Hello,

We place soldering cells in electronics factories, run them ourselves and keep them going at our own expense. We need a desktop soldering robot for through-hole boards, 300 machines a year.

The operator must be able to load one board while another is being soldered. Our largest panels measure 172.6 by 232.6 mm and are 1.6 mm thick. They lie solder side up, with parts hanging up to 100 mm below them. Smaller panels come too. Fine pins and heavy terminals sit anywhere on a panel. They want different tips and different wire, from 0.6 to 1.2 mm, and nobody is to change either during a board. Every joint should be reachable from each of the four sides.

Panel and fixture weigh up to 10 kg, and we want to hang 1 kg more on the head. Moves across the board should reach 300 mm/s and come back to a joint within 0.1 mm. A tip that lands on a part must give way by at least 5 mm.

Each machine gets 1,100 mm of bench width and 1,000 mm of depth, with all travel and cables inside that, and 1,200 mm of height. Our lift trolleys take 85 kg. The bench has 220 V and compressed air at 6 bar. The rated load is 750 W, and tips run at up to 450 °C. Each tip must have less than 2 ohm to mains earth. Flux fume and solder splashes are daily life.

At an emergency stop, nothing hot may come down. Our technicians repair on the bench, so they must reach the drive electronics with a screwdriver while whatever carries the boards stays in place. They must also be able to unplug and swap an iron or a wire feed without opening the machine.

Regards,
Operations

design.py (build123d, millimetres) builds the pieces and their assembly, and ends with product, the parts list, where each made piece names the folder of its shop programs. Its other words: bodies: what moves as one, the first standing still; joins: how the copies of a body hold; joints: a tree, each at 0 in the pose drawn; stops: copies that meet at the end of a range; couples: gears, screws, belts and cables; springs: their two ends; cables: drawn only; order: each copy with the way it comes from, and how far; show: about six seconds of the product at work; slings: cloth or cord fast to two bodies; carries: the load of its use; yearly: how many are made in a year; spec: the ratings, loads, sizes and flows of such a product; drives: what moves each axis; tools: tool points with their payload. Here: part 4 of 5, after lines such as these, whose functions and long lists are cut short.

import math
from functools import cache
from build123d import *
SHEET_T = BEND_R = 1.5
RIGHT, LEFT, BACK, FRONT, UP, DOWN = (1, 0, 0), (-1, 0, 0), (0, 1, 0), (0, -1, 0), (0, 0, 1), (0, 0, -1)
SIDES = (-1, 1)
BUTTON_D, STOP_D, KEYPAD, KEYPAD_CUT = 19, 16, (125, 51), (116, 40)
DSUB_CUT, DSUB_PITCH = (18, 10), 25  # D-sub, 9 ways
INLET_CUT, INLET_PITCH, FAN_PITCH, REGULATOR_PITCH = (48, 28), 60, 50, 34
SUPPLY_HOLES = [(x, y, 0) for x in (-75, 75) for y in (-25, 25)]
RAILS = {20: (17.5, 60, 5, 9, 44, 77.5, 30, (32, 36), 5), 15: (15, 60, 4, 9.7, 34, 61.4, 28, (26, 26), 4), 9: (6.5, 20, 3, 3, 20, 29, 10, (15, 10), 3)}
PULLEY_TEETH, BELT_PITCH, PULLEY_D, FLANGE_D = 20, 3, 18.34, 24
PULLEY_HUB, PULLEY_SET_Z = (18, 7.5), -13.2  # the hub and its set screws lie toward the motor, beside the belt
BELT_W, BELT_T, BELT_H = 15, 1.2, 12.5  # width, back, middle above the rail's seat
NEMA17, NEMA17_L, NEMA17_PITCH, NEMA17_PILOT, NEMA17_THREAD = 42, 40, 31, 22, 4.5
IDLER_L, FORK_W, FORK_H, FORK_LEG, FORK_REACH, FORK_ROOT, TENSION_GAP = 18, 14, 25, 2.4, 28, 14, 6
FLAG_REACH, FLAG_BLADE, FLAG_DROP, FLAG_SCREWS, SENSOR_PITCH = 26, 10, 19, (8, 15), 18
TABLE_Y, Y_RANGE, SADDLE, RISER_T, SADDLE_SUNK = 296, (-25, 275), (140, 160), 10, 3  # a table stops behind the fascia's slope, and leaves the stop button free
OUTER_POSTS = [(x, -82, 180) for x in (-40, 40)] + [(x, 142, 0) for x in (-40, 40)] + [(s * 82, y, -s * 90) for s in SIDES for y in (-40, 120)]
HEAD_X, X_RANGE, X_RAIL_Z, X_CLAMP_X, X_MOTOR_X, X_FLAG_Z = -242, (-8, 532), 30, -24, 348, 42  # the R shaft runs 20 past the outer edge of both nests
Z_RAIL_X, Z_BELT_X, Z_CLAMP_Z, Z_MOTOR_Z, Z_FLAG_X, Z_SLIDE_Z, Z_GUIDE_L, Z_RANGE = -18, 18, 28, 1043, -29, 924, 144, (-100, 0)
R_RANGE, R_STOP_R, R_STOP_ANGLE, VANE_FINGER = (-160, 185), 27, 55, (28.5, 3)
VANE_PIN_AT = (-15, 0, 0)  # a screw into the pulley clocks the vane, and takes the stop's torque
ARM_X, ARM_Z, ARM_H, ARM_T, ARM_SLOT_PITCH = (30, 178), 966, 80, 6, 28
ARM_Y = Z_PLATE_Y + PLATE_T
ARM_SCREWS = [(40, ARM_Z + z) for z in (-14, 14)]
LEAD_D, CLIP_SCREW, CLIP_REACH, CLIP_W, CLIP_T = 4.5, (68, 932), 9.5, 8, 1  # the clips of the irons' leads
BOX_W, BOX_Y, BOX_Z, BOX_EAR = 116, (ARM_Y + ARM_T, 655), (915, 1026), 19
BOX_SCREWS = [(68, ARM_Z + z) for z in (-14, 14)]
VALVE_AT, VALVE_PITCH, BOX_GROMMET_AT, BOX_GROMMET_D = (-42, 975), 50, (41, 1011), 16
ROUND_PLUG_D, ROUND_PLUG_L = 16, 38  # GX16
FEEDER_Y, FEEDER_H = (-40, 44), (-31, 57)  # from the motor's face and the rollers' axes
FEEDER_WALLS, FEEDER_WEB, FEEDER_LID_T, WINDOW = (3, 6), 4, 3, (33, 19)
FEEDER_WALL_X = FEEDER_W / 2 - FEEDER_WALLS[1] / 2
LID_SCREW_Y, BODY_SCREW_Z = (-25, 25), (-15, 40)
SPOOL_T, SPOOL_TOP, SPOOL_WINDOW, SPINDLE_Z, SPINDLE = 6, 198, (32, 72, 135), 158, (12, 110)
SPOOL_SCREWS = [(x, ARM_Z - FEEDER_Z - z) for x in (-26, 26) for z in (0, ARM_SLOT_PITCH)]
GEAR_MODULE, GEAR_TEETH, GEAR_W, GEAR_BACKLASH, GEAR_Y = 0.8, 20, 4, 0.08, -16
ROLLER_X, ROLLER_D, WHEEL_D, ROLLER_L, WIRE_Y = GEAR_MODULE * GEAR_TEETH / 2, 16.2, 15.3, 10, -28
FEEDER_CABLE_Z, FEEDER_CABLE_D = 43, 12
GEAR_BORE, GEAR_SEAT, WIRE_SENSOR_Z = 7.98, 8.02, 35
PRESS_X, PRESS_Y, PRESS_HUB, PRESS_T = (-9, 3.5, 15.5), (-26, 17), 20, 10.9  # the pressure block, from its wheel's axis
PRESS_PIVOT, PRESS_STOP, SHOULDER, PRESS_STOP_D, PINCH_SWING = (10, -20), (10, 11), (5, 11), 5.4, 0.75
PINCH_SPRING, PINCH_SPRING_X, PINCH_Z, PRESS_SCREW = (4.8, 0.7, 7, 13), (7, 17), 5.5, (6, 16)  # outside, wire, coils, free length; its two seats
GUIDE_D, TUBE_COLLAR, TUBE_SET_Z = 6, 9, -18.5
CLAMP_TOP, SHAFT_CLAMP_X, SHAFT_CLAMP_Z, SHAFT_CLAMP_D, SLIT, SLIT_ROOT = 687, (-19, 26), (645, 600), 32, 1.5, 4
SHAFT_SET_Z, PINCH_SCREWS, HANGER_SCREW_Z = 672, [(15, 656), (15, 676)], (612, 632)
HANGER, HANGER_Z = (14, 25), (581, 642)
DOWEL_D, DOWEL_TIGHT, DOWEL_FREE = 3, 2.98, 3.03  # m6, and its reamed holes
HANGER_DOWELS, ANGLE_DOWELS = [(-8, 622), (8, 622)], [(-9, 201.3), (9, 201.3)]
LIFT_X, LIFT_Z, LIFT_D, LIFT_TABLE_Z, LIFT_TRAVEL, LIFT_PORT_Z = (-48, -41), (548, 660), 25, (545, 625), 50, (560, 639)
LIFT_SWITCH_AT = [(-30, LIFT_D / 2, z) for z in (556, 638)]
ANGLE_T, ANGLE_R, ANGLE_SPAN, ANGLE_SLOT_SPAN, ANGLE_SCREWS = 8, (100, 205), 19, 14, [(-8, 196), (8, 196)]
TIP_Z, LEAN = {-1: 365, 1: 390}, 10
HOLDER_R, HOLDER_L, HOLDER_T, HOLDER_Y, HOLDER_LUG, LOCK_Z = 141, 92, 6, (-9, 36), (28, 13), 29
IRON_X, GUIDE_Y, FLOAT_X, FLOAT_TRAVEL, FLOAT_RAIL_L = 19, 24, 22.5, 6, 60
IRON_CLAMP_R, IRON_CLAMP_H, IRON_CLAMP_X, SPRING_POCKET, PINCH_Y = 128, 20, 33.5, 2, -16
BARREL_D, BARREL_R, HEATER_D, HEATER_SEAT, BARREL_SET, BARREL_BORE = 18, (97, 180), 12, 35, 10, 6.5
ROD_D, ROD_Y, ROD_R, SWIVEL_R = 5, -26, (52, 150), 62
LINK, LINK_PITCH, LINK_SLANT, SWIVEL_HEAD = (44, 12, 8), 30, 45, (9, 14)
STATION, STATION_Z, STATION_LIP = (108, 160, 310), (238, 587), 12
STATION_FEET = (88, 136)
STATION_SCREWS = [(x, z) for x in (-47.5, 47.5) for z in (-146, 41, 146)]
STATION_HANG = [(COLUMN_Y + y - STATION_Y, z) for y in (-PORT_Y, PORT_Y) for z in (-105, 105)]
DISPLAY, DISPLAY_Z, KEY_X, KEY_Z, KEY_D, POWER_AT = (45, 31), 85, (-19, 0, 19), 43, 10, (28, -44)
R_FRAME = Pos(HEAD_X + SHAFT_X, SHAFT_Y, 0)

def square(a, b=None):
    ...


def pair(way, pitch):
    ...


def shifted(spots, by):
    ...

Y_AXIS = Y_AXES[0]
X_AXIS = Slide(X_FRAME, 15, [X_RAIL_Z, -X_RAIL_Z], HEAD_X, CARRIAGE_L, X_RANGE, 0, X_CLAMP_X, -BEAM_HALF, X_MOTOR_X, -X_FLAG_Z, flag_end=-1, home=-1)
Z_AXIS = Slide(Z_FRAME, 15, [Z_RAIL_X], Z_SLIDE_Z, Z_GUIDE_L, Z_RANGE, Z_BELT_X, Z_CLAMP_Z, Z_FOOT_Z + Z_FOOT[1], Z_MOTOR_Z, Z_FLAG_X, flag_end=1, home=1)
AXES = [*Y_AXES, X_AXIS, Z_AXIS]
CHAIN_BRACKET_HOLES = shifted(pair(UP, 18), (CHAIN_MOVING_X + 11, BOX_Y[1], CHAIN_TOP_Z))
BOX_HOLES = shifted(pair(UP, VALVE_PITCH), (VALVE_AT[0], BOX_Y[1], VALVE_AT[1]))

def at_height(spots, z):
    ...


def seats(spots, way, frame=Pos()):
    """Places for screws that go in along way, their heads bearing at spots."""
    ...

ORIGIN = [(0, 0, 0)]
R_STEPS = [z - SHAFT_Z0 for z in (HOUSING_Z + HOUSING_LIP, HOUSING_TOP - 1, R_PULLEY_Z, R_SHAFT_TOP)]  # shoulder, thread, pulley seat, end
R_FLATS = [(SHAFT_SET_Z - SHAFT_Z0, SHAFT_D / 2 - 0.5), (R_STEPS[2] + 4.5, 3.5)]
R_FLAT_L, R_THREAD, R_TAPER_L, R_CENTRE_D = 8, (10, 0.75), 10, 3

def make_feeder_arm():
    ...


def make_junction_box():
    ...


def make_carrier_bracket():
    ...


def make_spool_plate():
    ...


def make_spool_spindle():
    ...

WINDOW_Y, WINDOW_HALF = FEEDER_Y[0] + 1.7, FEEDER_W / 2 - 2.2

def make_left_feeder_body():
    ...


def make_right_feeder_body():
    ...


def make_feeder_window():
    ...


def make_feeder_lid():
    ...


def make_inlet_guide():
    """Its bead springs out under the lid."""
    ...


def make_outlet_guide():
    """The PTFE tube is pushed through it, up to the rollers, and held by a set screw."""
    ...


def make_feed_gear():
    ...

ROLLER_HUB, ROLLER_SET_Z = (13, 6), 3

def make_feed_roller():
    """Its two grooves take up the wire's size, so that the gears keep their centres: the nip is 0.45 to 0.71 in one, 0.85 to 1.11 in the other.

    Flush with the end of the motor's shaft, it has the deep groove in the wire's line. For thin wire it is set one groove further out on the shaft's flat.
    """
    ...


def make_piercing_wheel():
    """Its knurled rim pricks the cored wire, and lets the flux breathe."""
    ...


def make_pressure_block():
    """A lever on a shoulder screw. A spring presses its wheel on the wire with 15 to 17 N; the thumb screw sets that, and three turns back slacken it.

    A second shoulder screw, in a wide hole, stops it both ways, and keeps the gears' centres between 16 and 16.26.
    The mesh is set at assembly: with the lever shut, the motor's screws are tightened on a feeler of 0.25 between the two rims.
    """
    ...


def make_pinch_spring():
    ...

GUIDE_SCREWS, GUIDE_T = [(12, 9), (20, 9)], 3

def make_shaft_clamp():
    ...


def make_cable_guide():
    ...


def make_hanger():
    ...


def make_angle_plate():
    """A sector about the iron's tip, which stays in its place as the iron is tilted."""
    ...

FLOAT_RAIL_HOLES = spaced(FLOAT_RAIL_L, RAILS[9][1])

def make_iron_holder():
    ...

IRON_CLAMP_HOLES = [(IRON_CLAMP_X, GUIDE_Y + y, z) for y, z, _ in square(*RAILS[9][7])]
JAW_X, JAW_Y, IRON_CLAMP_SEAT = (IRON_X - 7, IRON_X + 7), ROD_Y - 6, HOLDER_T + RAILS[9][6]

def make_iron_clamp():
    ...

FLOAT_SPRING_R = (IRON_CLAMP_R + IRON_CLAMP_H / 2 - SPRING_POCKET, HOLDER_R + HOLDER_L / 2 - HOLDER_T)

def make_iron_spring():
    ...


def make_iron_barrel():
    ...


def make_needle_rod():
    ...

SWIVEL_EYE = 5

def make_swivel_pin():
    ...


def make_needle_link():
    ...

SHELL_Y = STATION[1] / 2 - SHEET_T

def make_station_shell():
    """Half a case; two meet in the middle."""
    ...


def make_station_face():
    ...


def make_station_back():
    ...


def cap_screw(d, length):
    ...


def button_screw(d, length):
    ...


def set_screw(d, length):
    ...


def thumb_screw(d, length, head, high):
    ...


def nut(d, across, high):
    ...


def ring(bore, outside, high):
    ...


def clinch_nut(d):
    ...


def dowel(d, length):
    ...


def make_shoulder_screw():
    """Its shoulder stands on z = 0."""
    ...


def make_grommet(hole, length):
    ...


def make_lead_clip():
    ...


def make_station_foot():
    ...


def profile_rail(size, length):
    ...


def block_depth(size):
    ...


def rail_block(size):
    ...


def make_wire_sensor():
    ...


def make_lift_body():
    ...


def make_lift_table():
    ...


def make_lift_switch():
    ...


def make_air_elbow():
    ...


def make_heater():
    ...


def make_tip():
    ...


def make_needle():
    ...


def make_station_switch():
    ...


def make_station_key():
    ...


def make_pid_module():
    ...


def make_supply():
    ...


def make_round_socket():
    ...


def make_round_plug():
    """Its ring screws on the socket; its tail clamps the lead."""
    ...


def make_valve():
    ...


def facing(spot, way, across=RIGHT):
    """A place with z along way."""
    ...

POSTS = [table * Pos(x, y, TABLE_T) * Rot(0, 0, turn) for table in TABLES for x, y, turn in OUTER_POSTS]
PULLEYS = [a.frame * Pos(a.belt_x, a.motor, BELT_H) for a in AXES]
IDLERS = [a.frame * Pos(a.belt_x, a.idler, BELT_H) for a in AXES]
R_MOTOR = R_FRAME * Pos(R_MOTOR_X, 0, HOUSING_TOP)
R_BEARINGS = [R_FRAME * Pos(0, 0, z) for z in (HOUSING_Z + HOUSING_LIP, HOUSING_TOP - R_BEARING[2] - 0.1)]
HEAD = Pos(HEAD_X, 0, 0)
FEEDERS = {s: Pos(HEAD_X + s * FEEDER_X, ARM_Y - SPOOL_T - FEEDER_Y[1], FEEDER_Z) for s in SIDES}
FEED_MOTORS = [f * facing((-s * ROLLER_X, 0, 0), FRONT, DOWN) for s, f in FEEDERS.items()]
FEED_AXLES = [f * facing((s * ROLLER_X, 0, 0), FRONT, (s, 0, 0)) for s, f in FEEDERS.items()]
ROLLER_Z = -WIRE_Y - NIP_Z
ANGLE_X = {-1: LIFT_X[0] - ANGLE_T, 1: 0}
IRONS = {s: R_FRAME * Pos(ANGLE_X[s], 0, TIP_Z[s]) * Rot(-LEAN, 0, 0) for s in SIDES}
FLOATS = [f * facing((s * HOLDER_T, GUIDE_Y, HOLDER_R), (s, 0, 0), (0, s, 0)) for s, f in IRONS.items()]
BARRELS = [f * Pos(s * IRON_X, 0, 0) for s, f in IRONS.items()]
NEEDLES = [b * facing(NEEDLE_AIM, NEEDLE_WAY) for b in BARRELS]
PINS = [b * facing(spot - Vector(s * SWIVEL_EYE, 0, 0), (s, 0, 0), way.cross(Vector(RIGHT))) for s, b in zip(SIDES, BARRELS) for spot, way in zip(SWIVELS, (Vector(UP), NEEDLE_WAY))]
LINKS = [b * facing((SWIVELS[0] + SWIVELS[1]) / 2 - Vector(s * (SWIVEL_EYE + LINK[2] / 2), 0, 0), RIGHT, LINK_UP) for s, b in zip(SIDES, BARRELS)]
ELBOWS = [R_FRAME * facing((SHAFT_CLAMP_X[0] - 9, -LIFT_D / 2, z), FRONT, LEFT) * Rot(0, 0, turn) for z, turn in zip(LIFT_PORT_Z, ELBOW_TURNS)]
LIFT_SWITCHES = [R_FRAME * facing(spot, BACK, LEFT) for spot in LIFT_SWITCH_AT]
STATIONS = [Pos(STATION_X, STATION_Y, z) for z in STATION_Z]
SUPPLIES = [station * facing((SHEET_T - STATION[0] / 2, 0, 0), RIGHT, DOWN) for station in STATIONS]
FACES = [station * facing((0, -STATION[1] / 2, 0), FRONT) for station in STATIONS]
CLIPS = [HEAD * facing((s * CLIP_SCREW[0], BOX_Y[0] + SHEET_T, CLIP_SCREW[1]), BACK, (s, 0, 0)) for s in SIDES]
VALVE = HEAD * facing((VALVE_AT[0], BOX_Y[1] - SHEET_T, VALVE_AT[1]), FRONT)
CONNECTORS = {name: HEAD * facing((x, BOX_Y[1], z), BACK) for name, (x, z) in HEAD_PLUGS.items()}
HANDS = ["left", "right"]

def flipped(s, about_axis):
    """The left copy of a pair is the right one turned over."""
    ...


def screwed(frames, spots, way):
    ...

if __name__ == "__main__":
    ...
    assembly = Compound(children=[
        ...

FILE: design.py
        # arms, junction box and feeders
        *[Pos(HEAD_X, ARM_Y + ARM_T / 2, 0) * flipped(s, UP) * make_feeder_arm() for s in SIDES],  # Feeder arm
        *[p * cap_screw(5, 16) for p in seats([(s * x, ARM_Y + ARM_T, z) for s in SIDES for x, z in ARM_SCREWS], FRONT, HEAD)],  # Arm screw
        *[p * make_lead_clip() for p in CLIPS],  # Lead clip
        *[p * Pos(0, 0, 2 * CLIP_T) * button_screw(4, 8) for p in CLIPS],  # Clip screw
        HEAD * make_junction_box(),  # Junction box-1
        *[p * clinch_nut(3) for p in seats(BOX_HOLES, FRONT, HEAD)],  # Box nut
        HEAD * make_carrier_bracket(),  # Carrier bracket-1
        *[p * button_screw(3, 6) for p in seats(CHAIN_BRACKET_HOLES, FRONT, HEAD)],  # Carrier bracket screw
        HEAD * facing((BOX_GROMMET_AT[0], BOX_Y[1], BOX_GROMMET_AT[1]), BACK) * make_grommet(BOX_GROMMET_D, 3),  # Box grommet-1
        *[CONNECTORS[f"{hand} feeder"] * make_round_socket() for hand in HANDS],  # Feeder socket
        *[CONNECTORS[f"{hand} feeder"] * make_round_plug() for hand in HANDS],  # Feeder plug
        *[CONNECTORS[f"{hand} iron"] * make_round_socket() for hand in HANDS],  # Iron socket
        *[CONNECTORS[f"{hand} iron"] * make_round_plug() for hand in HANDS],  # Iron plug
        CONNECTORS["lift"] * make_round_socket(),  # Lift socket-1
        CONNECTORS["lift"] * make_round_plug(),  # Lift plug-1
        CONNECTORS["Z"] * make_round_socket(),  # Z socket-1
        CONNECTORS["Z"] * make_round_plug(),  # Z plug-1
        CONNECTORS["R"] * make_round_socket(),  # R socket-1
        CONNECTORS["R"] * make_round_plug(),  # R plug-1
        *[p * Pos(0, 0, -SHEET_T - 3) * nut(ROUND_PLUG_D, 19, 3) for p in CONNECTORS.values()],  # Socket nut
        *[p * button_screw(4, 6) for p in seats([(s * x, BOX_Y[0] + SHEET_T, z) for s in SIDES for x, z in BOX_SCREWS], FRONT, HEAD)],  # Box screw with thread lock
        VALVE * make_valve(),  # Air valve-1
        *[p * button_screw(3, 6) for p in seats(shifted(BOX_HOLES, (0, -SHEET_T - 3, 0)), BACK, HEAD)],  # Valve screw
        *[f * Pos(0, FEEDER_Y[1] + SPOOL_T / 2, 0) * flipped(s, UP) * make_spool_plate() for s, f in FEEDERS.items()],  # Spool plate
        *[f * facing((0, FEEDER_Y[1] + SPOOL_T, FEEDER_CABLE_Z), BACK) * make_grommet(FEEDER_CABLE_D, SPOOL_T) for f in FEEDERS.values()],  # Feeder grommet
        *[p * button_screw(4, 12) for p in screwed(FEEDERS.values(), [(x, FEEDER_Y[1] + SPOOL_T + ARM_T, z) for x, z in SPOOL_SCREWS], FRONT)],  # Spool plate screw
        *[f * facing((0, FEEDER_Y[1], SPINDLE_Z), FRONT) * make_spool_spindle() for f in FEEDERS.values()],  # Spool spindle
        *[p * cap_screw(5, 16) for p in screwed(FEEDERS.values(), [(0, FEEDER_Y[1] + SPOOL_T, SPINDLE_Z)], FRONT)],  # Spindle screw
        *[f * facing((0, FEEDER_Y[1] - SPINDLE[1], SPINDLE_Z), FRONT) * ring(5.3, 15, 1.2) for f in FEEDERS.values()],  # Spool washer
        *[p * cap_screw(5, 12) for p in screwed(FEEDERS.values(), [(0, FEEDER_Y[1] - SPINDLE[1] - 1.2, SPINDLE_Z)], BACK)],  # Spool washer screw
        FEEDERS[-1] * make_left_feeder_body(),  # Left feeder body-1
        FEEDERS[1] * make_right_feeder_body(),  # Right feeder body-1
        *[p * button_screw(3, 12) for s, f in FEEDERS.items() for p in seats([(s * FEEDER_WALL_X, FEEDER_Y[1] + SPOOL_T, z) for z in BODY_SCREW_Z], FRONT, f)],  # Feeder screw
        *[p * cap_screw(3, 8) for p in screwed(FEED_MOTORS, at_height(square(NEMA17_PITCH), FEEDER_WEB), DOWN)],  # Feed motor screw
        *[p * Pos(0, 0, -GEAR_Y) * make_feed_gear() for p in FEED_MOTORS + [p * Rot(0, 0, 180 / GEAR_TEETH) for p in FEED_AXLES]],  # Feed gear
        *[p * Pos(0, 0, ROLLER_Z) * make_feed_roller() for p in FEED_MOTORS],  # Feed roller
        *[p * set_screw(3, 4) for p in screwed(FEED_MOTORS, [(-6, 0, ROLLER_Z + ROLLER_SET_Z)], RIGHT)],  # Roller set screw
        *[p * Pos(0, 0, FEEDER_WEB) * make_pressure_block() for p in FEED_AXLES],  # Pressure block
        *[p * Pos(*spot, FEEDER_WEB) * make_shoulder_screw() for p in FEED_AXLES for spot in (PRESS_PIVOT, PRESS_STOP)],  # Pressure block screw
        *[p * facing((PINCH_SPRING_X[0], 0, FEEDER_WEB + PINCH_Z), RIGHT, UP) * make_pinch_spring() for p in FEED_AXLES],  # Pinch spring
        *[p * Pos(0, 0, FEEDER_WEB + z) * ring(5, 6.9, 5) for p in FEED_AXLES for z in (PRESS_T - 10, PRESS_T - 5)],  # Feed bearing inner ring
        *[p * Pos(0, 0, FEEDER_WEB + z) * ring(7.3, 11, 5) for p in FEED_AXLES for z in (PRESS_T - 10, PRESS_T - 5)],  # Feed bearing outer ring
        *[p * Pos(0, 0, ROLLER_Z) * make_piercing_wheel() for p in FEED_AXLES],  # Piercing wheel
        *[p * thumb_screw(*PRESS_SCREW, 14, 10) for p in screwed(FEED_AXLES, [(PINCH_SPRING_X[1] + PRESS_SCREW[1], 0, FEEDER_WEB + PINCH_Z)], LEFT)],  # Pressure screw
        *[f * Pos(0, -FEEDER_WEB, WIRE_SENSOR_Z) * make_wire_sensor() for f in FEEDERS.values()],  # Wire sensor
        *[p * button_screw(3, 8) for p in screwed(FEEDERS.values(), shifted(pair(RIGHT, SENSOR_PITCH), (0, -FEEDER_WEB - 3, WIRE_SENSOR_Z)), BACK)],  # Wire sensor screw
        *[f * Pos(0, WINDOW_Y, 0) * make_feeder_window() for f in FEEDERS.values()],  # Feeder window
        *[f * Pos(0, 0, z + t * FEEDER_LID_T / 2) * flipped(s, BACK) * make_feeder_lid() for s, f in FEEDERS.items() for z, t in zip(FEEDER_H, SIDES)],  # Feeder lid
        *[p * button_screw(3, 8) for s, f in FEEDERS.items() for z, t in zip(FEEDER_H, SIDES) for p in seats([(s * FEEDER_WALL_X, y, z + t * FEEDER_LID_T) for y in LID_SCREW_Y], (0, 0, -t), f)],  # Lid screw
        *[f * Pos(0, WIRE_Y, FEEDER_H[1] + FEEDER_LID_T) * make_inlet_guide() for f in FEEDERS.values()],  # Inlet guide
        *[f * Pos(0, WIRE_Y, FEEDER_H[0] - FEEDER_LID_T) * make_outlet_guide() for f in FEEDERS.values()],  # Outlet guide
        *[p * set_screw(3, 3) for p in screwed(FEEDERS.values(), [(0, WIRE_Y + TUBE_COLLAR / 2, FEEDER_H[0] - FEEDER_LID_T + TUBE_SET_Z)], FRONT)],  # Tube set screw
        # head and irons: left, right
        R_FRAME * make_shaft_clamp(),  # Shaft clamp-1
        *[p * cap_screw(4, 30) for p in seats([(x, SHAFT_CLAMP_D / 2, z) for x, z in PINCH_SCREWS], FRONT, R_FRAME)],  # Shaft clamp screw
        *[p * set_screw(4, 12) for p in seats([(-R_FLATS[0][1] - 12, 0, SHAFT_SET_Z)], RIGHT, R_FRAME)],  # Head set screw
        R_FRAME * Pos(0, 0, CLAMP_TOP) * make_cable_guide(),  # Cable guide-1
        *[p * button_screw(3, 8) for p in seats([(x, -y, CLAMP_TOP + GUIDE_T) for x, y in GUIDE_SCREWS], DOWN, R_FRAME)],  # Cable guide screw
        R_FRAME * make_hanger(),  # Hanger-1
        *[p * cap_screw(4, 40) for p in seats([(HANGER[0], 0, z) for z in HANGER_SCREW_Z], LEFT, R_FRAME)],  # Hanger screw
        *[R_FRAME * facing((SHAFT_CLAMP_X[0] / 2 - 15, y, z), RIGHT, UP) * dowel(DOWEL_D, 30) for y, z in HANGER_DOWELS],  # Hanger dowel
        R_FRAME * make_lift_body(),  # Lift cylinder-1
        R_FRAME * make_lift_table(),  # Lift carriage-1
        *[p * make_air_elbow() for p in ELBOWS],  # Air elbow
        *[p * make_lift_switch() for p in LIFT_SWITCHES],  # Lift switch
        *[p * Pos(0, 0, 2) * button_screw(2.5, 6) for p in LIFT_SWITCHES],  # Lift switch screw
        *[R_FRAME * Pos(ANGLE_X[s] - s * ANGLE_T / 2, 0, TIP_Z[s]) * make_angle_plate() for s in SIDES],  # Angle plate
        *[p * cap_screw(4, 14) for s in SIDES for p in seats([(ANGLE_X[s] - (s > 0) * ANGLE_T, y, TIP_Z[s] + z) for y, z in ANGLE_SCREWS], RIGHT, R_FRAME)],  # Angle plate screw
        *[R_FRAME * facing((ANGLE_X[s] - (s > 0) * ANGLE_T, y, TIP_Z[s] + z), RIGHT, UP) * dowel(DOWEL_D, 12) for s in SIDES for y, z in ANGLE_DOWELS],  # Angle plate dowel
        *[p * cap_screw(5, 14) for s, t in ((-1, -1), (-1, 1), (1, 1)) for p in seats([(-s * ANGLE_T, 0, HOLDER_R + t * LOCK_Z)], (s, 0, 0), IRONS[s])],  # Tilt lock screw
        *[p * thumb_screw(5, 14, 13, 28) for p in seats([(-ANGLE_T, 0, HOLDER_R - LOCK_Z)], RIGHT, IRONS[1])],  # Tilt lock knob
        *[f * Pos(0, 0, HOLDER_R) * flipped(s, BACK) * make_iron_holder() for s, f in IRONS.items()],  # Iron holder
        *[p * profile_rail(9, FLOAT_RAIL_L) for p in FLOATS],  # Float rail
        *[p * cap_screw(3, 8) for p in screwed(FLOATS, [(0, y, RAILS[9][3]) for y in FLOAT_RAIL_HOLES], DOWN)],  # Float rail screw
        *[p * Pos(0, IRON_CLAMP_R - HOLDER_R, 0) * rail_block(9) for p in FLOATS],  # Float rail block
        *[f * Pos(0, 0, IRON_CLAMP_R) * flipped(s, BACK) * make_iron_clamp() for s, f in IRONS.items()],  # Iron clamp
        *[p * cap_screw(3, 20) for s, f in IRONS.items() for p in seats([(s * x, y, IRON_CLAMP_R + z) for x, y, z in IRON_CLAMP_HOLES], (-s, 0, 0), f)],  # Iron clamp screw
        *[p * cap_screw(4, 12) for s, f in IRONS.items() for p in seats([(s * JAW_X[1], PINCH_Y, IRON_CLAMP_R)], (-s, 0, 0), f)],  # Pinch screw
        *[p * cap_screw(4, 25) for s, f in IRONS.items() for p in seats([(s * FLOAT_X, GUIDE_Y, HOLDER_R - HOLDER_L / 2)], UP, f)],  # Float stop screw
        *[p * cap_screw(4, 45) for s, f in IRONS.items() for p in seats([(s * FLOAT_X, GUIDE_Y, HOLDER_R + HOLDER_L / 2)], DOWN, f)],  # Spring guide screw
        *[f * Pos(s * FLOAT_X, GUIDE_Y, FLOAT_SPRING_R[0]) * make_iron_spring() for s, f in IRONS.items()],  # Iron spring
        BARRELS[0] * Pos(0, 0, BARREL_R[0]) * make_iron_barrel(),  # Left iron barrel-1
        BARRELS[1] * Pos(0, 0, BARREL_R[0]) * make_iron_barrel(),  # Right iron barrel-1
        *[p * set_screw(3, 3) for p in screwed(BARRELS, [(0, 0.02 - BARREL_D / 2, BARREL_R[0] + BARREL_SET)], BACK)],  # Heater set screw
        *[p * Pos(0, 0, BARREL_R[1] - 10) * ring(LEAD_D, BARREL_BORE, 10) for p in BARRELS],  # Lead grommet
        *[p * make_heater() for p in BARRELS],  # Heater
        *[p * make_tip() for p in BARRELS],  # Tip
        *[p * Pos(0, ROD_Y, ROD_R[0]) * make_needle_rod() for p in BARRELS],  # Needle rod
        *[p * make_swivel_pin() for p in PINS],  # Swivel pin
        *[p * set_screw(3, 6) for p in screwed(PINS, [(0, 0, SWIVEL_EYE + ROD_D / 2 + 6)], DOWN)],  # Swivel set screw
        *[p * make_needle_link() for p in LINKS],  # Needle link
        *[p * cap_screw(3, 6) for p in screwed(LINKS, shifted(pair(BACK, LINK_PITCH), (ROD_D / 2 - 0.02 + 6, 0, 0)), LEFT)],  # Link lock screw
        *[p * cap_screw(3, 6) for p in screwed(LINKS, [(LINK[1] / 2, 0, 0)], LEFT)],  # Middle link screw
        *[p * make_needle() for p in NEEDLES],  # Wire needle
        # stations: lower, upper
        *[p * flipped(s, UP) * make_station_shell() for p in STATIONS for s in SIDES],  # Station shell
        *[q * clinch_nut(3) for p in STATIONS for s in SIDES for t in SIDES for q in seats([(x, t * (SHELL_Y - SHEET_T), z) for x, z in STATION_SCREWS if s * x > 0], (0, t, 0), p)],  # Station nut
        *[p * Pos(x, y, -STATION[2] / 2) * make_station_foot() for p in STATIONS for x, y, _ in square(*STATION_FEET)],  # Station foot
        *[p * button_screw(5, 10) for p in screwed(STATIONS, [(STATION[0] / 2 - SHEET_T, y, z) for y, z in STATION_HANG], RIGHT)],  # Station hanger screw
        *[p * make_supply() for p in SUPPLIES],  # Heater supply
        *[p * Pos(0, -SHELL_Y, 0) * make_station_face() for p in STATIONS],  # Station face
        *[p * Pos(0, SHELL_Y, 0) * Rot(0, 0, 180) * make_station_back() for p in STATIONS],  # Station back
        *[p * button_screw(3, 6) for s in SIDES for p in screwed(STATIONS, [(x, s * STATION[1] / 2, z) for x, z in STATION_SCREWS], (0, -s, 0))],  # Station screw
        *[p * Pos(0, DISPLAY_Z, 0) * make_pid_module() for p in FACES],  # Heater controller
        *[p * Pos(x, KEY_Z, 0) * make_station_key() for p in FACES for x in KEY_X],  # Station key

        *[p * Pos(*POWER_AT, 0) * make_station_switch() for p in FACES],  # Station switch
    ])


# ---------------------------------------------------------------- product

COUNT = {
    "Foot": 4, "Foot nut": 4, "Cheek": 2, "Floor screw": 8, "Cross member": 2, "Panel screw": 4, "Stepper driver": 7, "Standoff": 6, "Board screw": 6, "Inlet screw": 2,
    "Fan screw": 4, "Regulator screw": 2, "Push button": 6, "Button nut": 6, "Z motor screw": 4, "Bed screw": 16, "Y cover": 2, "Y cover screw": 8, "Saddle": 2, "Saddle screw": 16,
    "Table": 2, "Table screw": 8, "Post": 16, "Support post": 4, "Post screw": 40, "Beam screw": 4, "X rail": 2, "X rail screw": 22, "X rail block": 4, "Strip screw": 6, "Carrier screw": 2,
    "Z plate screw": 4, "Z rail screw": 4, "Z rail block": 2, "Z foot screw": 2, "Balance spring": 2, "Housing screw": 3, "R bracket screw": 3, "R motor screw": 4, "Feeder arm": 2, "Arm screw": 4,
    "Box screw with thread lock": 4, "Valve screw": 2, "Spool plate screw": 8, "Shaft clamp screw": 2, "Cable guide screw": 2, "Hanger screw": 2, "Air elbow": 2, "Tray screw": 20,
    "Tray nut": 20, "Inlet nut": 2, "Box nut": 2, "Deck screw": 8, "Head floor screw": 2, "Lead clip": 2, "Clip screw": 2, "Carrier bracket screw": 2,
    "Feeder socket": 2, "Iron socket": 2, "Feeder plug": 2, "Iron plug": 2, "Socket nut": 7, "Hanger dowel": 2, "Lift switch": 2, "Lift switch screw": 2,
}


def every(*names):
    return [f"{name}-{k + 1}" for name in names for k in range(COUNT.get(name, 1))]


def share(k, n, *names):
    """The k-th lot of n copies of each name."""
    return [f"{name}-{k * n + i + 1}" for name in names for i in range(n)]


def made(material, finish, *names, **more):
    return {name: {"folder": name.lower().replace(" ", "_"), "material": material, "finish": finish, **more} for name in names}


def bought(what, *names, **more):
    return {name: {"bought": what, **more} for name in names}


def threads(d, spots, way, length, male=False, pitch=None):
    pitch = pitch or {2.5: 0.45, 3: 0.5, 4: 0.7, 5: 0.8, 6: 1, 8: 1.25}[d]
    return [{"male": male, "d": d, "pitch": pitch, "from": list(spot), "to": list(Vector(spot) + Vector(way) * length)} for spot in spots]


def block_threads(size):
    return threads(RAILS[size][8], at_height(square(*RAILS[size][7]), RAILS[size][6]), DOWN, block_depth(size))


def put(way, travel, *copies):
    return {"put": [copy for lot in copies for copy in ([lot] if isinstance(lot, str) else lot)], "from": [round(k, 4) for k in way], "travel": travel}


def group(name, *steps):
    return {"group": name, "steps": [{"put": [steps[0]]}, *steps[1:]]}


def wound(copy):
    return {"put": [copy], "in_place": "wound"}


def at(place, *local):
    return [round(k, 3) for k in (place * Pos(*local)).position]


def way_of(place, local=UP):
    return [round(k, 5) for k in (place * Pos(local)).position - place.position]


def hinge(name, on, place, **more):
    return {"name": name, "type": "hinge", "on": on, "moves": name, "at": at(place), "axis": way_of(place), **more}


def slide(name, on, moves, spot, way, travel, **more):
    return {"name": name, "type": "slide", "on": on, "moves": moves, "at": list(spot), "axis": list(way), "range": list(travel), **more}


ALLOY, PROFILE_ALLOY, STEEL_SHEET = "aluminium 6061-T6", "aluminium 6063-T6", "steel DC01"
LIGHT_GREY, DARK_GREY, ANODISED, BLACK_ANODISED = "#d2d2d0 paint", "#555a63 paint", "#d6d6d4 anodised", "#121214 anodised"
BLACK, STEEL = "black plastic", "steel"
BRAKE_MOTOR = "stepper motor NEMA 23, 1.26 N m, 24 V 2.8 A, with power-off brake 2 N m"
POLES = {"Feeder": 7, "Iron": 5, "Lift": 3, "Z": 9, "R": 8}  # no plug fits another kind's socket
HEAD_SOCKETS, HEAD_LEADS = (every(*[f"{name} {half}" for name in POLES]) for half in ("socket", "plug"))

# Medium thread lock goes on the R lock nut, and on every screw and set screw that rides on an axis and locks no setting.
# Cut edges that a hand meets are broken before coating, on the router or in the tumbler.
# Paint and anodising are masked under earth lugs, and round the screws of floor, decks, fascia, columns and stations: these bond each cover to earth.
PIECES = {
    **made(STEEL_SHEET, LIGHT_GREY, "Floor pan", "Rear panel", "Fascia", "Junction box", "Station shell", "Station back"),
    **made(STEEL_SHEET, "#8d8f90 paint", "Beam bracket"),
    **made("aluminium 5052-H32", DARK_GREY, "Head cover", "Head lid", "Head floor"),
    **made(STEEL_SHEET, "black paint", "Station face"),
    **made("stainless steel 304", "stainless steel", "Home flag", "Y end cap", "R vane", "Cable guide", "Iron spring"),
    **made("stainless steel 303", "stainless steel", "Needle rod", "Swivel pin"),
    **made("alloy steel 42CrMo4", "chrome", "R shaft", threads=threads(R_THREAD[0], [(0, 0, R_STEPS[1])], UP, R_STEPS[2] - R_STEPS[1], True, R_THREAD[1])),
    **made("tool steel O1", STEEL, "Feed roller", "Piercing wheel"),
    **made("spring steel", STEEL, "Balance spring", "Pinch spring"),
    **made("brass C360", "brass", "Feed gear"),
    **made("brass C360", "nickel", "Outlet guide"),
    **made("acetal (POM)", "white plastic", "Inlet guide"),
    **made(PROFILE_ALLOY, "aluminium", "Cross member", "Y bed", "Saddle", "X carriage"),
    **made(PROFILE_ALLOY, ANODISED, "Column", "Beam", "Beam strip", "Y cover", "Left feeder body", "Right feeder body"),
    **made(PROFILE_ALLOY, BLACK_ANODISED, "Post", "Support post"),
    **made("aluminium 5052-H32", LIGHT_GREY, "Left deck", "Middle deck", "Right deck"),
    **made("aluminium 5052-H32", "aluminium", "R motor bracket", "Carrier bracket"),
    **made("aluminium 5052-H32", ANODISED, "Feeder window", "Feeder lid"),
    **made(ALLOY, LIGHT_GREY, "Cheek"),
    **made(ALLOY, BLACK_ANODISED, "Table"),
    **made(ALLOY, "aluminium", "Idler fork", threads=threads(5, [(0, -FORK_REACH, BELT_H)], BACK, FORK_ROOT)),
    **made(ALLOY, "aluminium", "Idler", "Belt clamp", "Belt keeper", "End stop", "Y end block", "Z plate", "Z foot", "Z motor mount", "Z slide", "R housing", "R spacer", "Pressure block"),
    **made(ALLOY, ANODISED, "Beam end plate", "Feeder arm", "Spool plate", "Spool spindle", "Shaft clamp", "Hanger", "Angle plate", "Iron holder", "Iron clamp", "Needle link"),
    "Left iron barrel": {"folder": "iron_barrel", "material": ALLOY, "finish": "aluminium"},
    "Right iron barrel": {"folder": "iron_barrel", "material": ALLOY, "finish": "#b3221c anodised"},
    **made("FR4", "green plastic", "Control board"),
    # screws, nuts, pins and bearings
    **bought("ISO7380 M2.5x6", "Socket screw", "Small end cap screw", "Lift switch screw", finish="stainless steel"),
    **bought("ISO7380 M3x6", "Board screw", "Inlet screw", "Carrier screw", "Carrier bracket screw", "Valve screw", "Deck screw"),
    **bought("ISO7380 M3x6", "Station screw", finish="stainless steel"),
    **bought("ISO7380 M3x8", "Fan screw", "Sensor screw", "Flag screw", "Y cover screw", "Strip screw", "Cover screw", "Wire sensor screw", "Lid screw", "Cable guide screw", "Head floor screw"),
    **bought("ISO7380 M3x12", "Feeder screw"),
    **bought("ISO7380 M4x6", "Supply screw", "Regulator screw", "Box screw with thread lock"),
    **bought("ISO7380 M4x8", "Clip screw", "Beam top screw", "Tray screw", "Earth screw"),
    **bought("ISO7380 M4x10", "Floor screw", "Panel screw", "Skin screw", "End cap screw", "Vane screw", finish="stainless steel"),
    **bought("ISO7380 M4x12", "Spool plate screw", finish="stainless steel"),
    **bought("ISO7380 M4x16", "End plate screw"),
    **bought("ISO7380 M4x20", "Post screw", finish="stainless steel"),
    **bought("ISO7380 M5x10", "Station hanger screw"),
    **bought("ISO7380 M5x20", "Z plate screw"),  # low heads: the slide's spring posts pass over them
    **bought("ISO7380 M6x25", "Cross member screw"),
    **bought("ISO4762 M3x6", "Link lock screw", "Middle link screw", finish="stainless steel"),
    **bought("ISO4762 M3x6", "R motor screw"),
    **bought("ISO4762 M3x8", "R bracket screw", "Feed motor screw", "Float rail screw"),
    **bought("ISO4762 M3x16", "Vane drive screw"),
    **bought("ISO4762 M3x20", "Iron clamp screw", finish="stainless steel"),
    **bought("ISO4762 M4x10", "Block screw"),
    **bought("ISO4762 M4x12", "Motor screw", "Pinch screw", finish="stainless steel"),
    **bought("ISO4762 M4x14", "Angle plate screw", finish="stainless steel"),
    **bought("ISO4762 M4x16", "End block screw", "X rail screw", "Z rail screw", "Z foot screw"),
    **bought("ISO4762 M4x25", "Belt clamp screw", "Float stop screw", finish="stainless steel"),
    **bought("ISO4762 M4x30", "Shaft clamp screw", finish="stainless steel"),
    **bought("ISO4762 M4x40", "Hanger screw", finish="stainless steel"),
    **bought("ISO4762 M4x45", "Z motor screw", finish="stainless steel"),
    **bought("socket head cap screw M4x45, threaded to the head", "Spring guide screw", finish="stainless steel", material="steel", threads=threads(4, ORIGIN, DOWN, 45, True)),
    **bought("ISO4762 M5x12", "Saddle screw", "Spool washer screw", finish="stainless steel"),
    **bought("ISO4762 M5x14", "Tilt lock screw", finish="stainless steel"),
    **bought("ISO4762 M5x16", "Bed screw", "Y rail screw", "Table screw", "Housing screw", "Arm screw", "Spindle screw"),
    **bought("ISO4762 M5x25", "Tension screw", "End stop screw"),
    **bought("ISO4762 M6x20", "Beam screw"),
    **bought("ISO10642 M3x12", "Keeper screw"),
    **bought("ISO10642 M6x40", "Column screw"),
    **bought("shoulder screw 5 x 11, thread M4", "Pressure block screw", finish=STEEL, material="steel", threads=threads(4, ORIGIN, DOWN, 6, True)),
    **bought("ISO4026 M3x3", "Heater set screw", "Tube set screw"),
    **bought("ISO4026 M3x4", "Roller set screw"),
    **bought("ISO4026 M3x5", "R motor set screw"),
    **bought("ISO4026 M3x6", "Swivel set screw"),
    **bought("ISO4026 M4x5", "Pulley set screw"),
    **bought("ISO4026 M4x8", "R shaft set screw"),
    **bought("ISO4026 M4x12", "Head set screw"),
    **bought("ISO4032 M4", "Earth nut"),
    **bought("ISO4032 M8", "Foot nut"),
    **bought("CLINCH M3", "Inlet nut", "Box nut", "Station nut"),
    **bought("CLINCH M4", "Tray nut"),
    **bought("STUD M4x10", "Earth stud"),
    **bought("STUD M4x10", "Face earth stud", finish="blackened steel"),
    **bought("serrated lock washer DIN 6798 M4", "Earth lock washer", finish="zinc steel"),
    **bought("crimp ring lug M4", "Earth lug", finish="copper", material="copper"),
    **bought("rubber grommet 6 x 8", "Sensor grommet", finish="black rubber", material="rubber"),
    **bought("rubber grommet 12 x 6", "Feeder grommet", finish="black rubber", material="rubber"),
    **bought("rubber grommet 14 x 10", "Z grommet", finish="black rubber", material="rubber"),
    **bought("rubber grommet 16 x 3", "Box grommet", finish="black rubber", material="rubber"),
    **bought("silicone relief sleeve 6.5 x 10, for a lead of 4.5", "Lead grommet", finish="black rubber", material="silicone"),
    **bought("nylon P-clip for a lead of 4.5, screw M4", "Lead clip", finish=BLACK, material="PA6"),
    **bought("self-adhesive rubber foot 12 x 6", "Station foot", finish="black rubber", material="rubber"),
    **bought("rubber grommet 18 x 12", "Duct grommet", finish="black rubber", material="rubber"),
    **bought("rubber grommet 18 x 4", "Beam grommet", finish="black rubber", material="rubber"),
    **bought("rubber grommet 25 x 4", "Carrier grommet", finish="black rubber", material="rubber"),
    **bought("ISO4035 M5", "Tension nut"),
    **bought("ISO4035 M10x0.75", "R lock nut"),
    **bought("ISO2338 5x24", "Idler pin"),
    **bought("ISO2338 3x12", "Angle plate dowel"),
    **bought("ISO2338 3x30", "Hanger dowel"),
    **bought("STANDOFF M3x12", "Standoff"),
    **bought("GLAND M12", "Gland"),
    **bought("BEARING 695", "Idler bearing inner ring", "Idler bearing outer ring"),
    **bought("BEARING 685", "Feed bearing inner ring", "Feed bearing outer ring"),
    **bought("BEARING 6903", "R bearing inner ring", "R bearing outer ring"),
    **bought("gland lock nut M12x1.5", "Gland nut", finish=BLACK, material="PA6", threads=threads(12, ORIGIN, UP, 6, pitch=1.5)),
    **bought("spacer sleeve 5 x 7 x 10", "Idler spacer", finish=STEEL, material="steel"),
    **bought("shim washer 5 x 7 x 1", "Idler shim", finish=STEEL, material="steel"),
    **bought("ISO7089 M10", "R shim"),
    **bought("spacer sleeve 3.2 x 6 x 7", "Vane spacer", finish=STEEL, material="steel"),
    **bought("wide washer DIN 9021 M5", "Spool washer", finish="stainless steel", material="steel"),
    **bought("knurled thumb screw M6x16 with locking patch", "Pressure screw", finish="stainless steel", material="steel", threads=threads(PRESS_SCREW[0], ORIGIN, DOWN, PRESS_SCREW[1], True)),
    **bought("tall knurled thumb screw M5x14", "Tilt lock knob", finish="stainless steel", material="steel", threads=threads(5, ORIGIN, DOWN, 14, True)),
    **bought("spring anchor post M4", "Spring post", finish=STEEL, material="steel", threads=threads(4, ORIGIN, DOWN, 8, True)),
    **bought("anchor post M4, 32 high", "R stop post", finish=STEEL, material="steel", threads=threads(4, ORIGIN, DOWN, 10, True)),
    **bought("rubber machine foot 40 x 20 with stud M8", "Foot", finish="black rubber", grams=40, threads=threads(8, ORIGIN, UP, 12, True)),
    **bought("polyurethane buffer 12 x 15 with stud M4", "Buffer", finish=BLACK, grams=4, threads=threads(4, ORIGIN, DOWN, 6, True)),
    # guides and drives
    **bought(f"profile rail HGR20 x {Y_AXIS.rail_l:g}", "Y rail", finish=STEEL, grams=1020),
    **bought(f"profile rail HGR15 x {X_AXIS.rail_l:g}", "X rail", finish=STEEL, grams=930),
    **bought(f"profile rail HGR15 x {Z_AXIS.rail_l:g}", "Z rail", finish=STEEL, grams=350),
    **bought(f"miniature rail MGN9 x {FLOAT_RAIL_L}", "Float rail", finish=STEEL, grams=23),
    **bought("ball runner block HGH20CA", "Y rail block", finish=STEEL, grams=300, threads=block_threads(20)),
    **bought("ball runner block HGH15CA", "X rail block", "Z rail block", finish=STEEL, grams=180, threads=block_threads(15)),
    **bought("ball runner block MGN9C", "Float rail block", finish=STEEL, grams=16, threads=block_threads(9)),
    **bought("stepper motor NEMA 23, 1.26 N m, 24 V 2.8 A", "Axis motor", finish="blackened steel", grams=500),
    **bought("stepper motor NEMA 23, 1.26 N m, 24 V 2.8 A", "Axis motor rotor", finish=STEEL, grams=200),
    **bought(BRAKE_MOTOR, "Z motor", finish="blackened steel", grams=850),
    **bought(BRAKE_MOTOR, "Z motor rotor", finish=STEEL, grams=230),
    **bought("stepper motor NEMA 17, 0.4 N m, 24 V 1.5 A", "Small motor", finish="blackened steel", grams=210, threads=threads(3, square(NEMA17_PITCH), DOWN, NEMA17_THREAD)),
    **bought("stepper motor NEMA 17, 0.4 N m, 24 V 1.5 A", "Small motor rotor", finish=STEEL, grams=70),
    **bought("timing pulley HTD 3M, 20 teeth, 15 wide, bore 8, with hub", "Pulley", finish="aluminium", grams=16, threads=threads(4, [(-4, 0, PULLEY_SET_Z)], LEFT, 5) + threads(4, [(0, -4, PULLEY_SET_Z)], FRONT, 5)),
    **bought("timing pulley GT2, 20 teeth, bore 5", "R motor pulley", finish="aluminium", grams=6, threads=threads(3, [(-2.5, 0, 4.5)], LEFT, 5.5)),
    **bought("timing pulley GT2, 60 teeth, bore 8", "R shaft pulley", finish="aluminium", grams=32, threads=threads(4, [(-4, 0, 4.5)], LEFT, 8) + threads(3, at_height([VANE_PIN_AT], 16), DOWN, 8.5)),
    **bought("timing belt HTD 3M, 15 wide, steel cord, cut to length", "Y belt", "X belt", "Z belt", finish="black rubber", material="rubber"),
    **bought("timing belt GT2, 6 wide, 180 long", "R belt", finish="black rubber", material="rubber"),
    **bought("cable carrier 16 x 32, radius 50, with end brackets", "Cable carrier", finish=BLACK, material="PA6", grams=380),
    **bought("air slide cylinder, bore 10, stroke 50, 5 bar", "Lift cylinder", finish="aluminium", grams=150, threads=threads(4, [(SHAFT_CLAMP_X[0], 0, z) for z in HANGER_SCREW_Z], LEFT, 9) + threads(5, [(SHAFT_CLAMP_X[0] - 9, -LIFT_D / 2, z) for z in LIFT_PORT_Z], BACK, 6) + threads(2.5, LIFT_SWITCH_AT, FRONT, 5)),
    **bought("air slide cylinder, bore 10, stroke 50, 5 bar", "Lift carriage", finish="aluminium", grams=60, threads=threads(4, [(LIFT_X[0], y, TIP_Z[-1] + z) for y, z in ANGLE_SCREWS], RIGHT, LIFT_X[1] - LIFT_X[0])),
    **bought("cylinder reed switch 24 V 40 mA", "Lift switch", finish=BLACK, grams=3),
    **bought("push-in throttle elbow M5, tube 4", "Air elbow", finish=BLACK, grams=7, threads=threads(5, ORIGIN, DOWN, 4, True)),
    **bought("solenoid air valve 5/2, 24 V 2.5 W", "Air valve", finish="aluminium", grams=90),
    **bought("air filter regulator with gauge, 0 to 8 bar", "Air regulator", finish="dark grey plastic", grams=190, threads=threads(4, pair(RIGHT, REGULATOR_PITCH), UP, 9)),
    # irons
    **bought("cartridge soldering heater 48 V 100 W with thermocouple and earthed sleeve", "Heater", finish="stainless steel", grams=55),
    **bought("soldering tip, iron-plated copper", "Tip", finish="stainless steel", material="copper"),
    **bought("solder wire needle 1.3 with tube fitting", "Wire needle", finish="stainless steel", grams=14),
    # electrics
    **bought("stepper driver TB6600, 24 V 3.5 A", "Stepper driver", finish=BLACK, grams=200),
    **bought("enclosed power supply 230 V to 24 V 350 W with fan", "Power supply", finish="aluminium", grams=760, threads=threads(4, SUPPLY_HOLES, UP, 7)),
    **bought("enclosed power supply 230 V to 48 V 200 W", "Heater supply", finish="aluminium", grams=660, threads=threads(4, SUPPLY_HOLES, UP, 7)),
    **bought("power relay, coil 24 V 1.9 W, contacts 25 A", "Stop relay", finish=BLACK, grams=90),
    **bought("terminal strip, 15 A, with cover", "Terminal strip", finish=BLACK, grams=45),
    **bought("blade fuse block, 8 ways, 32 V, with seven fuses 4 A and one 1 A", "Fuse block", finish=BLACK, grams=110),
    **{f"{name} socket": {"bought": f"keyed panel socket GX16, {poles} poles, 5 A", "finish": "nickel", "grams": 8, "threads": threads(ROUND_PLUG_D, [(0, 0, -8)], UP, 8, True, 1) + threads(ROUND_PLUG_D, [(0, 0, 2)], UP, 5, True, 1)} for name, poles in POLES.items()},
    **{f"{name} plug": {"bought": f"keyed cable plug GX16, {poles} poles, 5 A", "finish": "nickel", "grams": 14, "threads": threads(ROUND_PLUG_D, [(0, 0, 2.5)], UP, 4.5, pitch=1)} for name, poles in POLES.items()},
    **bought("panel nut M16x1", "Socket nut", finish="nickel", grams=2, threads=threads(ROUND_PLUG_D, ORIGIN, UP, 3, pitch=1)),
    **bought("mains inlet IEC C14 with filter and fuse 250 V 6 A", "Mains inlet", finish=BLACK, grams=90),
    **bought("fan 60 x 20, 24 V 2 W", "Fan", finish=BLACK, grams=45, threads=threads(3, square(FAN_PITCH), DOWN, 10)),
    **bought("D-sub socket, 9 ways", "Serial socket", finish=STEEL, grams=8, threads=threads(2.5, pair(RIGHT, DSUB_PITCH), DOWN, 4)),
    **bought("D-sub plug, 9 ways, with hood", "Pendant plug", finish=BLACK, grams=20),
    **bought("snap-in rocker switch 250 V 16 A, green", "Feed switch", finish=BLACK, grams=12),
    **bought("snap-in rocker switch 250 V 16 A, green", "Feed switch rocker", finish="#137a45 plastic", grams=2),
    **bought("snap-in rocker switch 250 V 16 A, two poles, red", "Mains switch", finish=BLACK, grams=12),
    **bought("snap-in rocker switch 250 V 16 A, two poles, red", "Mains switch rocker", finish="#a81e22 plastic", grams=2),
    **bought("metal push button 19, 24 V 2 A", "Push button", finish="stainless steel", grams=18, threads=threads(BUTTON_D, ORIGIN, DOWN, 18, True, 1)),
    **bought("panel nut M19x1", "Button nut", finish="stainless steel", grams=3, threads=threads(BUTTON_D, ORIGIN, UP, 3, pitch=1)),
    **bought("latching emergency stop button 16, 24 V 3 A", "Emergency stop button", finish="#e0303a plastic", grams=20, threads=threads(STOP_D, ORIGIN, DOWN, 14, True, 1)),
    **bought("panel nut M16x1", "Stop button nut", finish=BLACK, grams=1, threads=threads(STOP_D, ORIGIN, UP, 3, pitch=1)),
    **bought("snap-in program keypad with three digits, 5 V 0.5 W", "Keypad case", finish=BLACK, grams=70),
    **bought("snap-in program keypad with three digits, 5 V 0.5 W", "Keypad face", finish="#77797c plastic", grams=3),
    **bought("snap-in program keypad with three digits, 5 V 0.5 W", "Keypad keys", finish="#d8dadc plastic", grams=4),
    **bought("snap-in program keypad with three digits, 5 V 0.5 W", "Keypad display", finish="#1b1c1e plastic", grams=3),
    **bought("teach pendant, 5 V 1.5 W", "Pendant case", finish=BLACK, grams=330),
    **bought("teach pendant, 5 V 1.5 W", "Pendant screen", finish="#1f2326 plastic", grams=30),
    **bought("teach pendant, 5 V 1.5 W", "Pendant keys", finish="#a9c6dc plastic", grams=15),
    **bought("slotted photo sensor 24 V", "Home sensor", finish=BLACK, grams=4),
    **bought("wire-end photo sensor 24 V", "Wire sensor", finish=BLACK, grams=6),
    **bought("snap-in PID heater controller with display and over-temperature cut-out, 48 V 6 A", "Heater controller", finish="#3b4142 plastic", grams=110),
    **bought("snap-in key 10, 24 V 50 mA", "Station key", finish="#e8c21a plastic", grams=3),
    **bought("snap-in rocker switch 250 V 6 A", "Station switch", finish="#c4262a plastic", grams=5),
    **bought("circuit board to be soldered", "Work panel", finish="#2f9a72 plastic", grams=130, prop=True),
}

BELT_AXES = ["left Y", "right Y", "X", "Z"]
CARRIERS, RIDERS = ["frame", "frame", "frame", "carriage"], ["left table", "right table", "carriage", "slide"]
BELTS = ["Y belt-1", "Y belt-2", "X belt-1", "Z belt-1"]
AXIS_MOTORS = [share(k, 1, "Axis motor", "Axis motor rotor") for k in range(3)] + [every("Z motor", "Z motor rotor")]
RANGES = [Y_RANGE, Y_RANGE, X_RANGE, Z_RANGE]
CLEARED = [{}, {}, {}, {"after": {"left Y": Y_RANGE[1]}}]


def rider(k):
    return share(k, 1, "Belt clamp", "Belt keeper", "Keeper screw", "Home flag") + share(k, 2, "Buffer", "Belt clamp screw", "Flag screw")


def table_parts(k):
    supports = every("Support post") + every("Post screw")[2 * len(POSTS):] if k else []
    return (rider(k) + share(k, 1, "Saddle", "Table") + share(k, 2, "Y rail block") + share(k, 4, "Table screw") + share(k, 8, "Saddle screw")
            + share(k, len(OUTER_POSTS), "Post") + share(k, 2 * len(OUTER_POSTS), "Post screw") + supports)


def feeder_parts(k):
    return ([f"{HANDS[k].title()} feeder body-1", f"Small motor-{k + 2}"] + share(k, 4, "Feed motor screw", "Lid screw")
            + share(k, 1, "Spool plate", "Feeder grommet", "Spool spindle", "Spindle screw", "Spool washer", "Spool washer screw", "Pinch spring", "Pressure screw", "Wire sensor", "Feeder window", "Inlet guide", "Outlet guide", "Tube set screw")
            + share(k, 2, "Feeder screw", "Pressure block screw", "Wire sensor screw", "Feeder lid"))


def holder_parts(k):
    return share(k, 1, "Angle plate", "Iron holder", "Float rail", "Float stop screw", "Spring guide screw", "Iron spring") + share(k, 2, "Angle plate screw", "Angle plate dowel") + share(k, 3, "Float rail screw")


def iron_parts(k):
    return ([f"{HANDS[k].title()} iron barrel-1"] + share(k, 4, "Iron clamp screw") + share(k, 2, "Swivel pin", "Swivel set screw", "Link lock screw")
            + share(k, 1, "Float rail block", "Iron clamp", "Pinch screw", "Heater set screw", "Lead grommet", "Heater", "Tip", "Needle rod", "Needle link", "Middle link screw", "Wire needle"))


BODIES = {
    "frame": ["Floor pan-1"],
    "left table": table_parts(0) + ["Work panel-1"],
    "right table": table_parts(1),
    "carriage": rider(2) + feeder_parts(0) + feeder_parts(1) + share(0, 16, "Block screw") + share(1, 2, "Spring post") + share(0, 6, "Cover screw") + HEAD_SOCKETS + HEAD_LEADS
    + share(3, 4, "End stop screw") + share(3, 1, "Idler fork", "Idler spacer", "Idler pin", "Tension screw", "Tension nut", "Home sensor", "Sensor grommet") + share(3, 2, "Idler bearing inner ring", "Idler shim", "End stop", "Sensor screw")
    + every("X rail block", "X carriage", "Carrier screw", "Carrier bracket", "Carrier bracket screw", "Box grommet", "Socket nut",
            "Z motor", "Z plate", "Z plate screw", "Z rail", "Z rail screw", "Z foot", "Z foot screw", "Z motor mount", "Z motor screw", "Z belt", "Balance spring",
            "Z grommet", "Head cover", "Head lid", "Head floor", "Head floor screw", "Feeder arm", "Arm screw", "Lead clip", "Clip screw", "Junction box", "Box nut", "Box screw with thread lock", "Air valve", "Valve screw", "Spool plate screw"),
    "slide": rider(3) + share(2, 8, "Block screw") + share(0, 2, "Spring post", "R bearing outer ring") + share(4, 2, "Sensor screw") + ["Home sensor-5", "Small motor-1"]
    + every("Z rail block", "Z slide", "R housing", "Housing screw", "R spacer", "R motor bracket", "R bracket screw", "R stop post", "R motor screw", "R belt"),
    "head": holder_parts(1) + share(0, 2, "R bearing inner ring") + ["Tilt lock screw-3"]
    + every("R shaft", "R shim", "R lock nut", "R shaft pulley", "R shaft set screw", "R vane", "Vane screw", "Vane spacer", "Vane drive screw", "Shaft clamp", "Shaft clamp screw", "Head set screw", "Cable guide", "Cable guide screw",
            "Hanger", "Hanger screw", "Hanger dowel", "Lift cylinder", "Lift switch", "Lift switch screw", "Air elbow", "Tilt lock knob"),
    "lift": holder_parts(0) + share(0, 2, "Tilt lock screw") + ["Lift carriage-1"],
    "R rotor": every("Small motor rotor", "R motor pulley", "R motor set screw"),
    **{f"{hand} iron": iron_parts(k) for k, hand in enumerate(HANDS)},
    **{f"{hand} feed": [f"Small motor rotor-{k + 2}"] + share(k, 1, "Feed gear", "Feed roller", "Roller set screw") for k, hand in enumerate(HANDS)},
    **{f"{hand} pinch": share(k, 1, "Pressure block") + share(k, 2, "Feed bearing outer ring") for k, hand in enumerate(HANDS)},
    **{f"{hand} piercer": [f"Feed gear-{k + 3}", f"Piercing wheel-{k + 1}"] + share(k, 2, "Feed bearing inner ring") for k, hand in enumerate(HANDS)},
    **{f"{axis} rotor": [AXIS_MOTORS[k][1], f"Pulley-{k + 1}"] + share(k, 2, "Pulley set screw") for k, axis in enumerate(BELT_AXES)},
    **{f"{axis} idler": share(k, 1, "Idler") + share(k, 2, "Idler bearing outer ring") for k, axis in enumerate(BELT_AXES)},
}

JOINS = [
    *[[copy, "Floor pan-1", "press"] for copy in every("Standoff", "Tray nut", "Earth stud")],
    *[[copy, "Rear panel-1", "press"] for copy in [*every("Inlet nut"), "Earth stud-2"]],
    *[[copy, "Junction box-1", "press"] for copy in every("Box nut")],
    *[[copy, f"Station shell-{k + 1}", "press"] for k in range(4) for copy in share(k, 6, "Station nut")],
    *[join for n in (1, 2) for join in ([f"Face earth stud-{n}", f"Station face-{n}", "press"], [f"Duct grommet-{n}", f"Cheek-{n}", "press"], [f"Beam grommet-{n}", "Beam-1", "press"])],
    ["Carrier grommet-1", "Beam-1", "press"], ["Z grommet-1", "Z plate-1", "press"], ["Box grommet-1", "Junction box-1", "press"],
    *[[f"Sensor grommet-{k + 1}", seat, "press"] for k, seat in enumerate(("Y bed-1", "Y bed-2", "Beam-1", "Z plate-1"))],
    *[[f"Feeder grommet-{n}", f"Spool plate-{n}", "press"] for n in (1, 2)],
    *[[copy, f"Station shell-{k + 1}", "glue"] for k in range(4) for copy in share(k, 2, "Station foot")],
    *[[copy, "Floor pan-1", "snap"] for copy in ("Feed switch-1", "Mains switch-1")],
    ["Keypad case-1", "Fascia-1", "snap"], ["Pendant case-1", "Middle deck-1", "rests"],
    ["Pendant plug-1", "Serial socket-1", "press"], ["Pendant plug-2", "Pendant case-1", "press"],  # plugged in by hand, and held by their contacts
    *[[copy, f"Station face-{k + 1}", "snap"] for k in range(2) for copy in share(k, 1, "Heater controller", "Station switch") + share(k, 3, "Station key")],
    *[["Work panel-1", copy, "rests"] for copy in share(0, len(OUTER_POSTS), "Post")],
    *[[f"Idler pin-{k + 1}", f"Idler fork-{k + 1}", "press"] for k in range(4)],
    *[[copy, f"Idler-{k + 1}", "press"] for k in range(4) for copy in share(k, 2, "Idler bearing outer ring")],
    *[[copy, "R shaft-1", "press"] for copy in share(0, 2, "R bearing inner ring")],  # a transition fit, and the lock nut takes up the pair's play
    ["Head lid-1", "Head cover-1", "weld"], ["Shaft clamp-1", "R shaft-1", "clamp"],
    *[join for k, hand in enumerate(HANDS) for join in (
        [f"Feed gear-{k + 1}", f"Feed roller-{k + 1}", "press"], [f"Feed gear-{k + 3}", f"Piercing wheel-{k + 1}", "press"],
        *[[copy, f"Pressure block-{k + 1}", "press"] for copy in share(k, 2, "Feed bearing outer ring")],
        *[[copy, f"Piercing wheel-{k + 1}", "press"] for copy in share(k, 2, "Feed bearing inner ring")],
        *[[copy, f"Angle plate-{k + 1}", "press"] for copy in share(k, 2, "Angle plate dowel")], [f"Hanger dowel-{k + 1}", "Shaft clamp-1", "press"],
        [f"Outlet guide-{k + 1}", f"Feeder lid-{2 * k + 1}", "press"], [f"Inlet guide-{k + 1}", f"Feeder lid-{2 * k + 2}", "press"],
        [f"Iron clamp-{k + 1}", f"{hand.title()} iron barrel-1", "clamp"], [f"Iron clamp-{k + 1}", f"Needle rod-{k + 1}", "clamp"], [f"Lead grommet-{k + 1}", f"{hand.title()} iron barrel-1", "press"],
        [f"Tip-{k + 1}", f"Heater-{k + 1}", "press"],  # a tip slides in, and the heater's sleeve nut holds it
    )],
]

# Each iron's tilt (14 degrees each way), its needle's swivels, the feeders' pressure and the belts' tension are set by hand and locked by screws: they stand as set
JOINTS = [
    *[slide(BELT_AXES[k], CARRIERS[k], RIDERS[k], at(a.frame, a.rails[0][0], a.middle, a.height), way_of(a.frame, BACK), RANGES[k], **CLEARED[k]) for k, a in enumerate(AXES)],
    {**hinge("R", "slide", R_BEARINGS[0], range=list(R_RANGE)), "moves": "head"},
    slide("lift", "head", "lift", at(R_FRAME, LIFT_X[1], 0, LIFT_TABLE_Z[1]), UP, (0, LIFT_TRAVEL)),
    *[slide(f"{hand} float", on, f"{hand} iron", at(FLOATS[k]), way_of(BARRELS[k]), (0, FLOAT_TRAVEL)) for k, (hand, on) in enumerate(zip(HANDS, ("lift", "head")))],
    *[hinge(f"{hand} feed", "carriage", FEED_MOTORS[k]) for k, hand in enumerate(HANDS)],
    *[hinge(f"{hand} pinch", "carriage", FEED_AXLES[k] * facing((*PRESS_PIVOT, FEEDER_WEB + PINCH_Z), DOWN), range=[0, PINCH_SWING]) for k, hand in enumerate(HANDS)],
    *[hinge(f"{hand} piercer", f"{hand} pinch", FEED_AXLES[k]) for k, hand in enumerate(HANDS)],
    *[hinge(f"{axis} rotor", CARRIERS[k], PULLEYS[k]) for k, axis in enumerate(BELT_AXES)],
    *[hinge(f"{axis} idler", CARRIERS[k], IDLERS[k]) for k, axis in enumerate(BELT_AXES)],
    hinge("R rotor", "slide", R_MOTOR),
]

STOPS = [
    *[{"joint": axis, "at": end, "between": share(2 * k + i, 1, "Buffer", "End stop")} for k, axis in enumerate(BELT_AXES) for i, end in enumerate(RANGES[k])],
    *[{"joint": "R", "at": end, "between": ["R vane-1", "R stop post-1"]} for end in R_RANGE],
    *[{"joint": f"{hand} pinch", "at": end, "between": [f"Pressure block-{k + 1}", f"Pressure block screw-{2 * k + 2}"]} for k, hand in enumerate(HANDS) for end in (0, PINCH_SWING)],
    *[{"joint": "lift", "at": end, "between": ["Lift carriage-1", "Lift cylinder-1"]} for end in (0, LIFT_TRAVEL)],
    *[{"joint": f"{hand} float", "at": end, "between": [f"Iron clamp-{k + 1}", f"{screw}-{k + 1}"]} for k, hand in enumerate(HANDS) for end, screw in ((0, "Float stop screw"), (FLOAT_TRAVEL, "Spring guide screw"))],
]

DEGREES_PER_MM = 360 / (PULLEY_TEETH * BELT_PITCH)
COUPLES = [
    *[{"follows": f"{axis} rotor", "drive": axis, "ratio": DEGREES_PER_MM, "between": [f"Pulley-{k + 1}", f"Belt clamp-{k + 1}"], "belt": BELTS[k]} for k, axis in enumerate(BELT_AXES)],
    *[{"follows": f"{axis} idler", "drive": f"{axis} rotor", "between": [f"Idler-{k + 1}", f"Pulley-{k + 1}"], "belt": BELTS[k]} for k, axis in enumerate(BELT_AXES)],
    {"follows": "R rotor", "drive": "R", "between": ["R motor pulley-1", "R shaft pulley-1"], "belt": "R belt-1"},
    *[{"follows": f"{hand} piercer", "drive": f"{hand} feed", "ratio": -1, "between": [f"Feed gear-{k + 3}", f"Feed gear-{k + 1}"]} for k, hand in enumerate(HANDS)],
]

DRIVES = [
    *[{"joint": axis, "by": AXIS_MOTORS[k], "rated": 80, "peak": 130, "speed": 250 if axis == "Z" else 300, "brake": axis == "Z"} for k, axis in enumerate(BELT_AXES)],
    {"joint": "R", "by": ["Small motor-1", "Small motor rotor-1"], "rated": 0.8, "peak": 1.2, "speed": 180},
    {"joint": "lift", "by": ["Lift cylinder-1", "Lift carriage-1"], "rated": 33, "peak": 39, "speed": 200},
    *[{"joint": f"{hand} feed", "by": share(k + 1, 1, "Small motor", "Small motor rotor"), "rated": 0.26, "peak": 0.4, "speed": 380} for k, hand in enumerate(HANDS)],
]
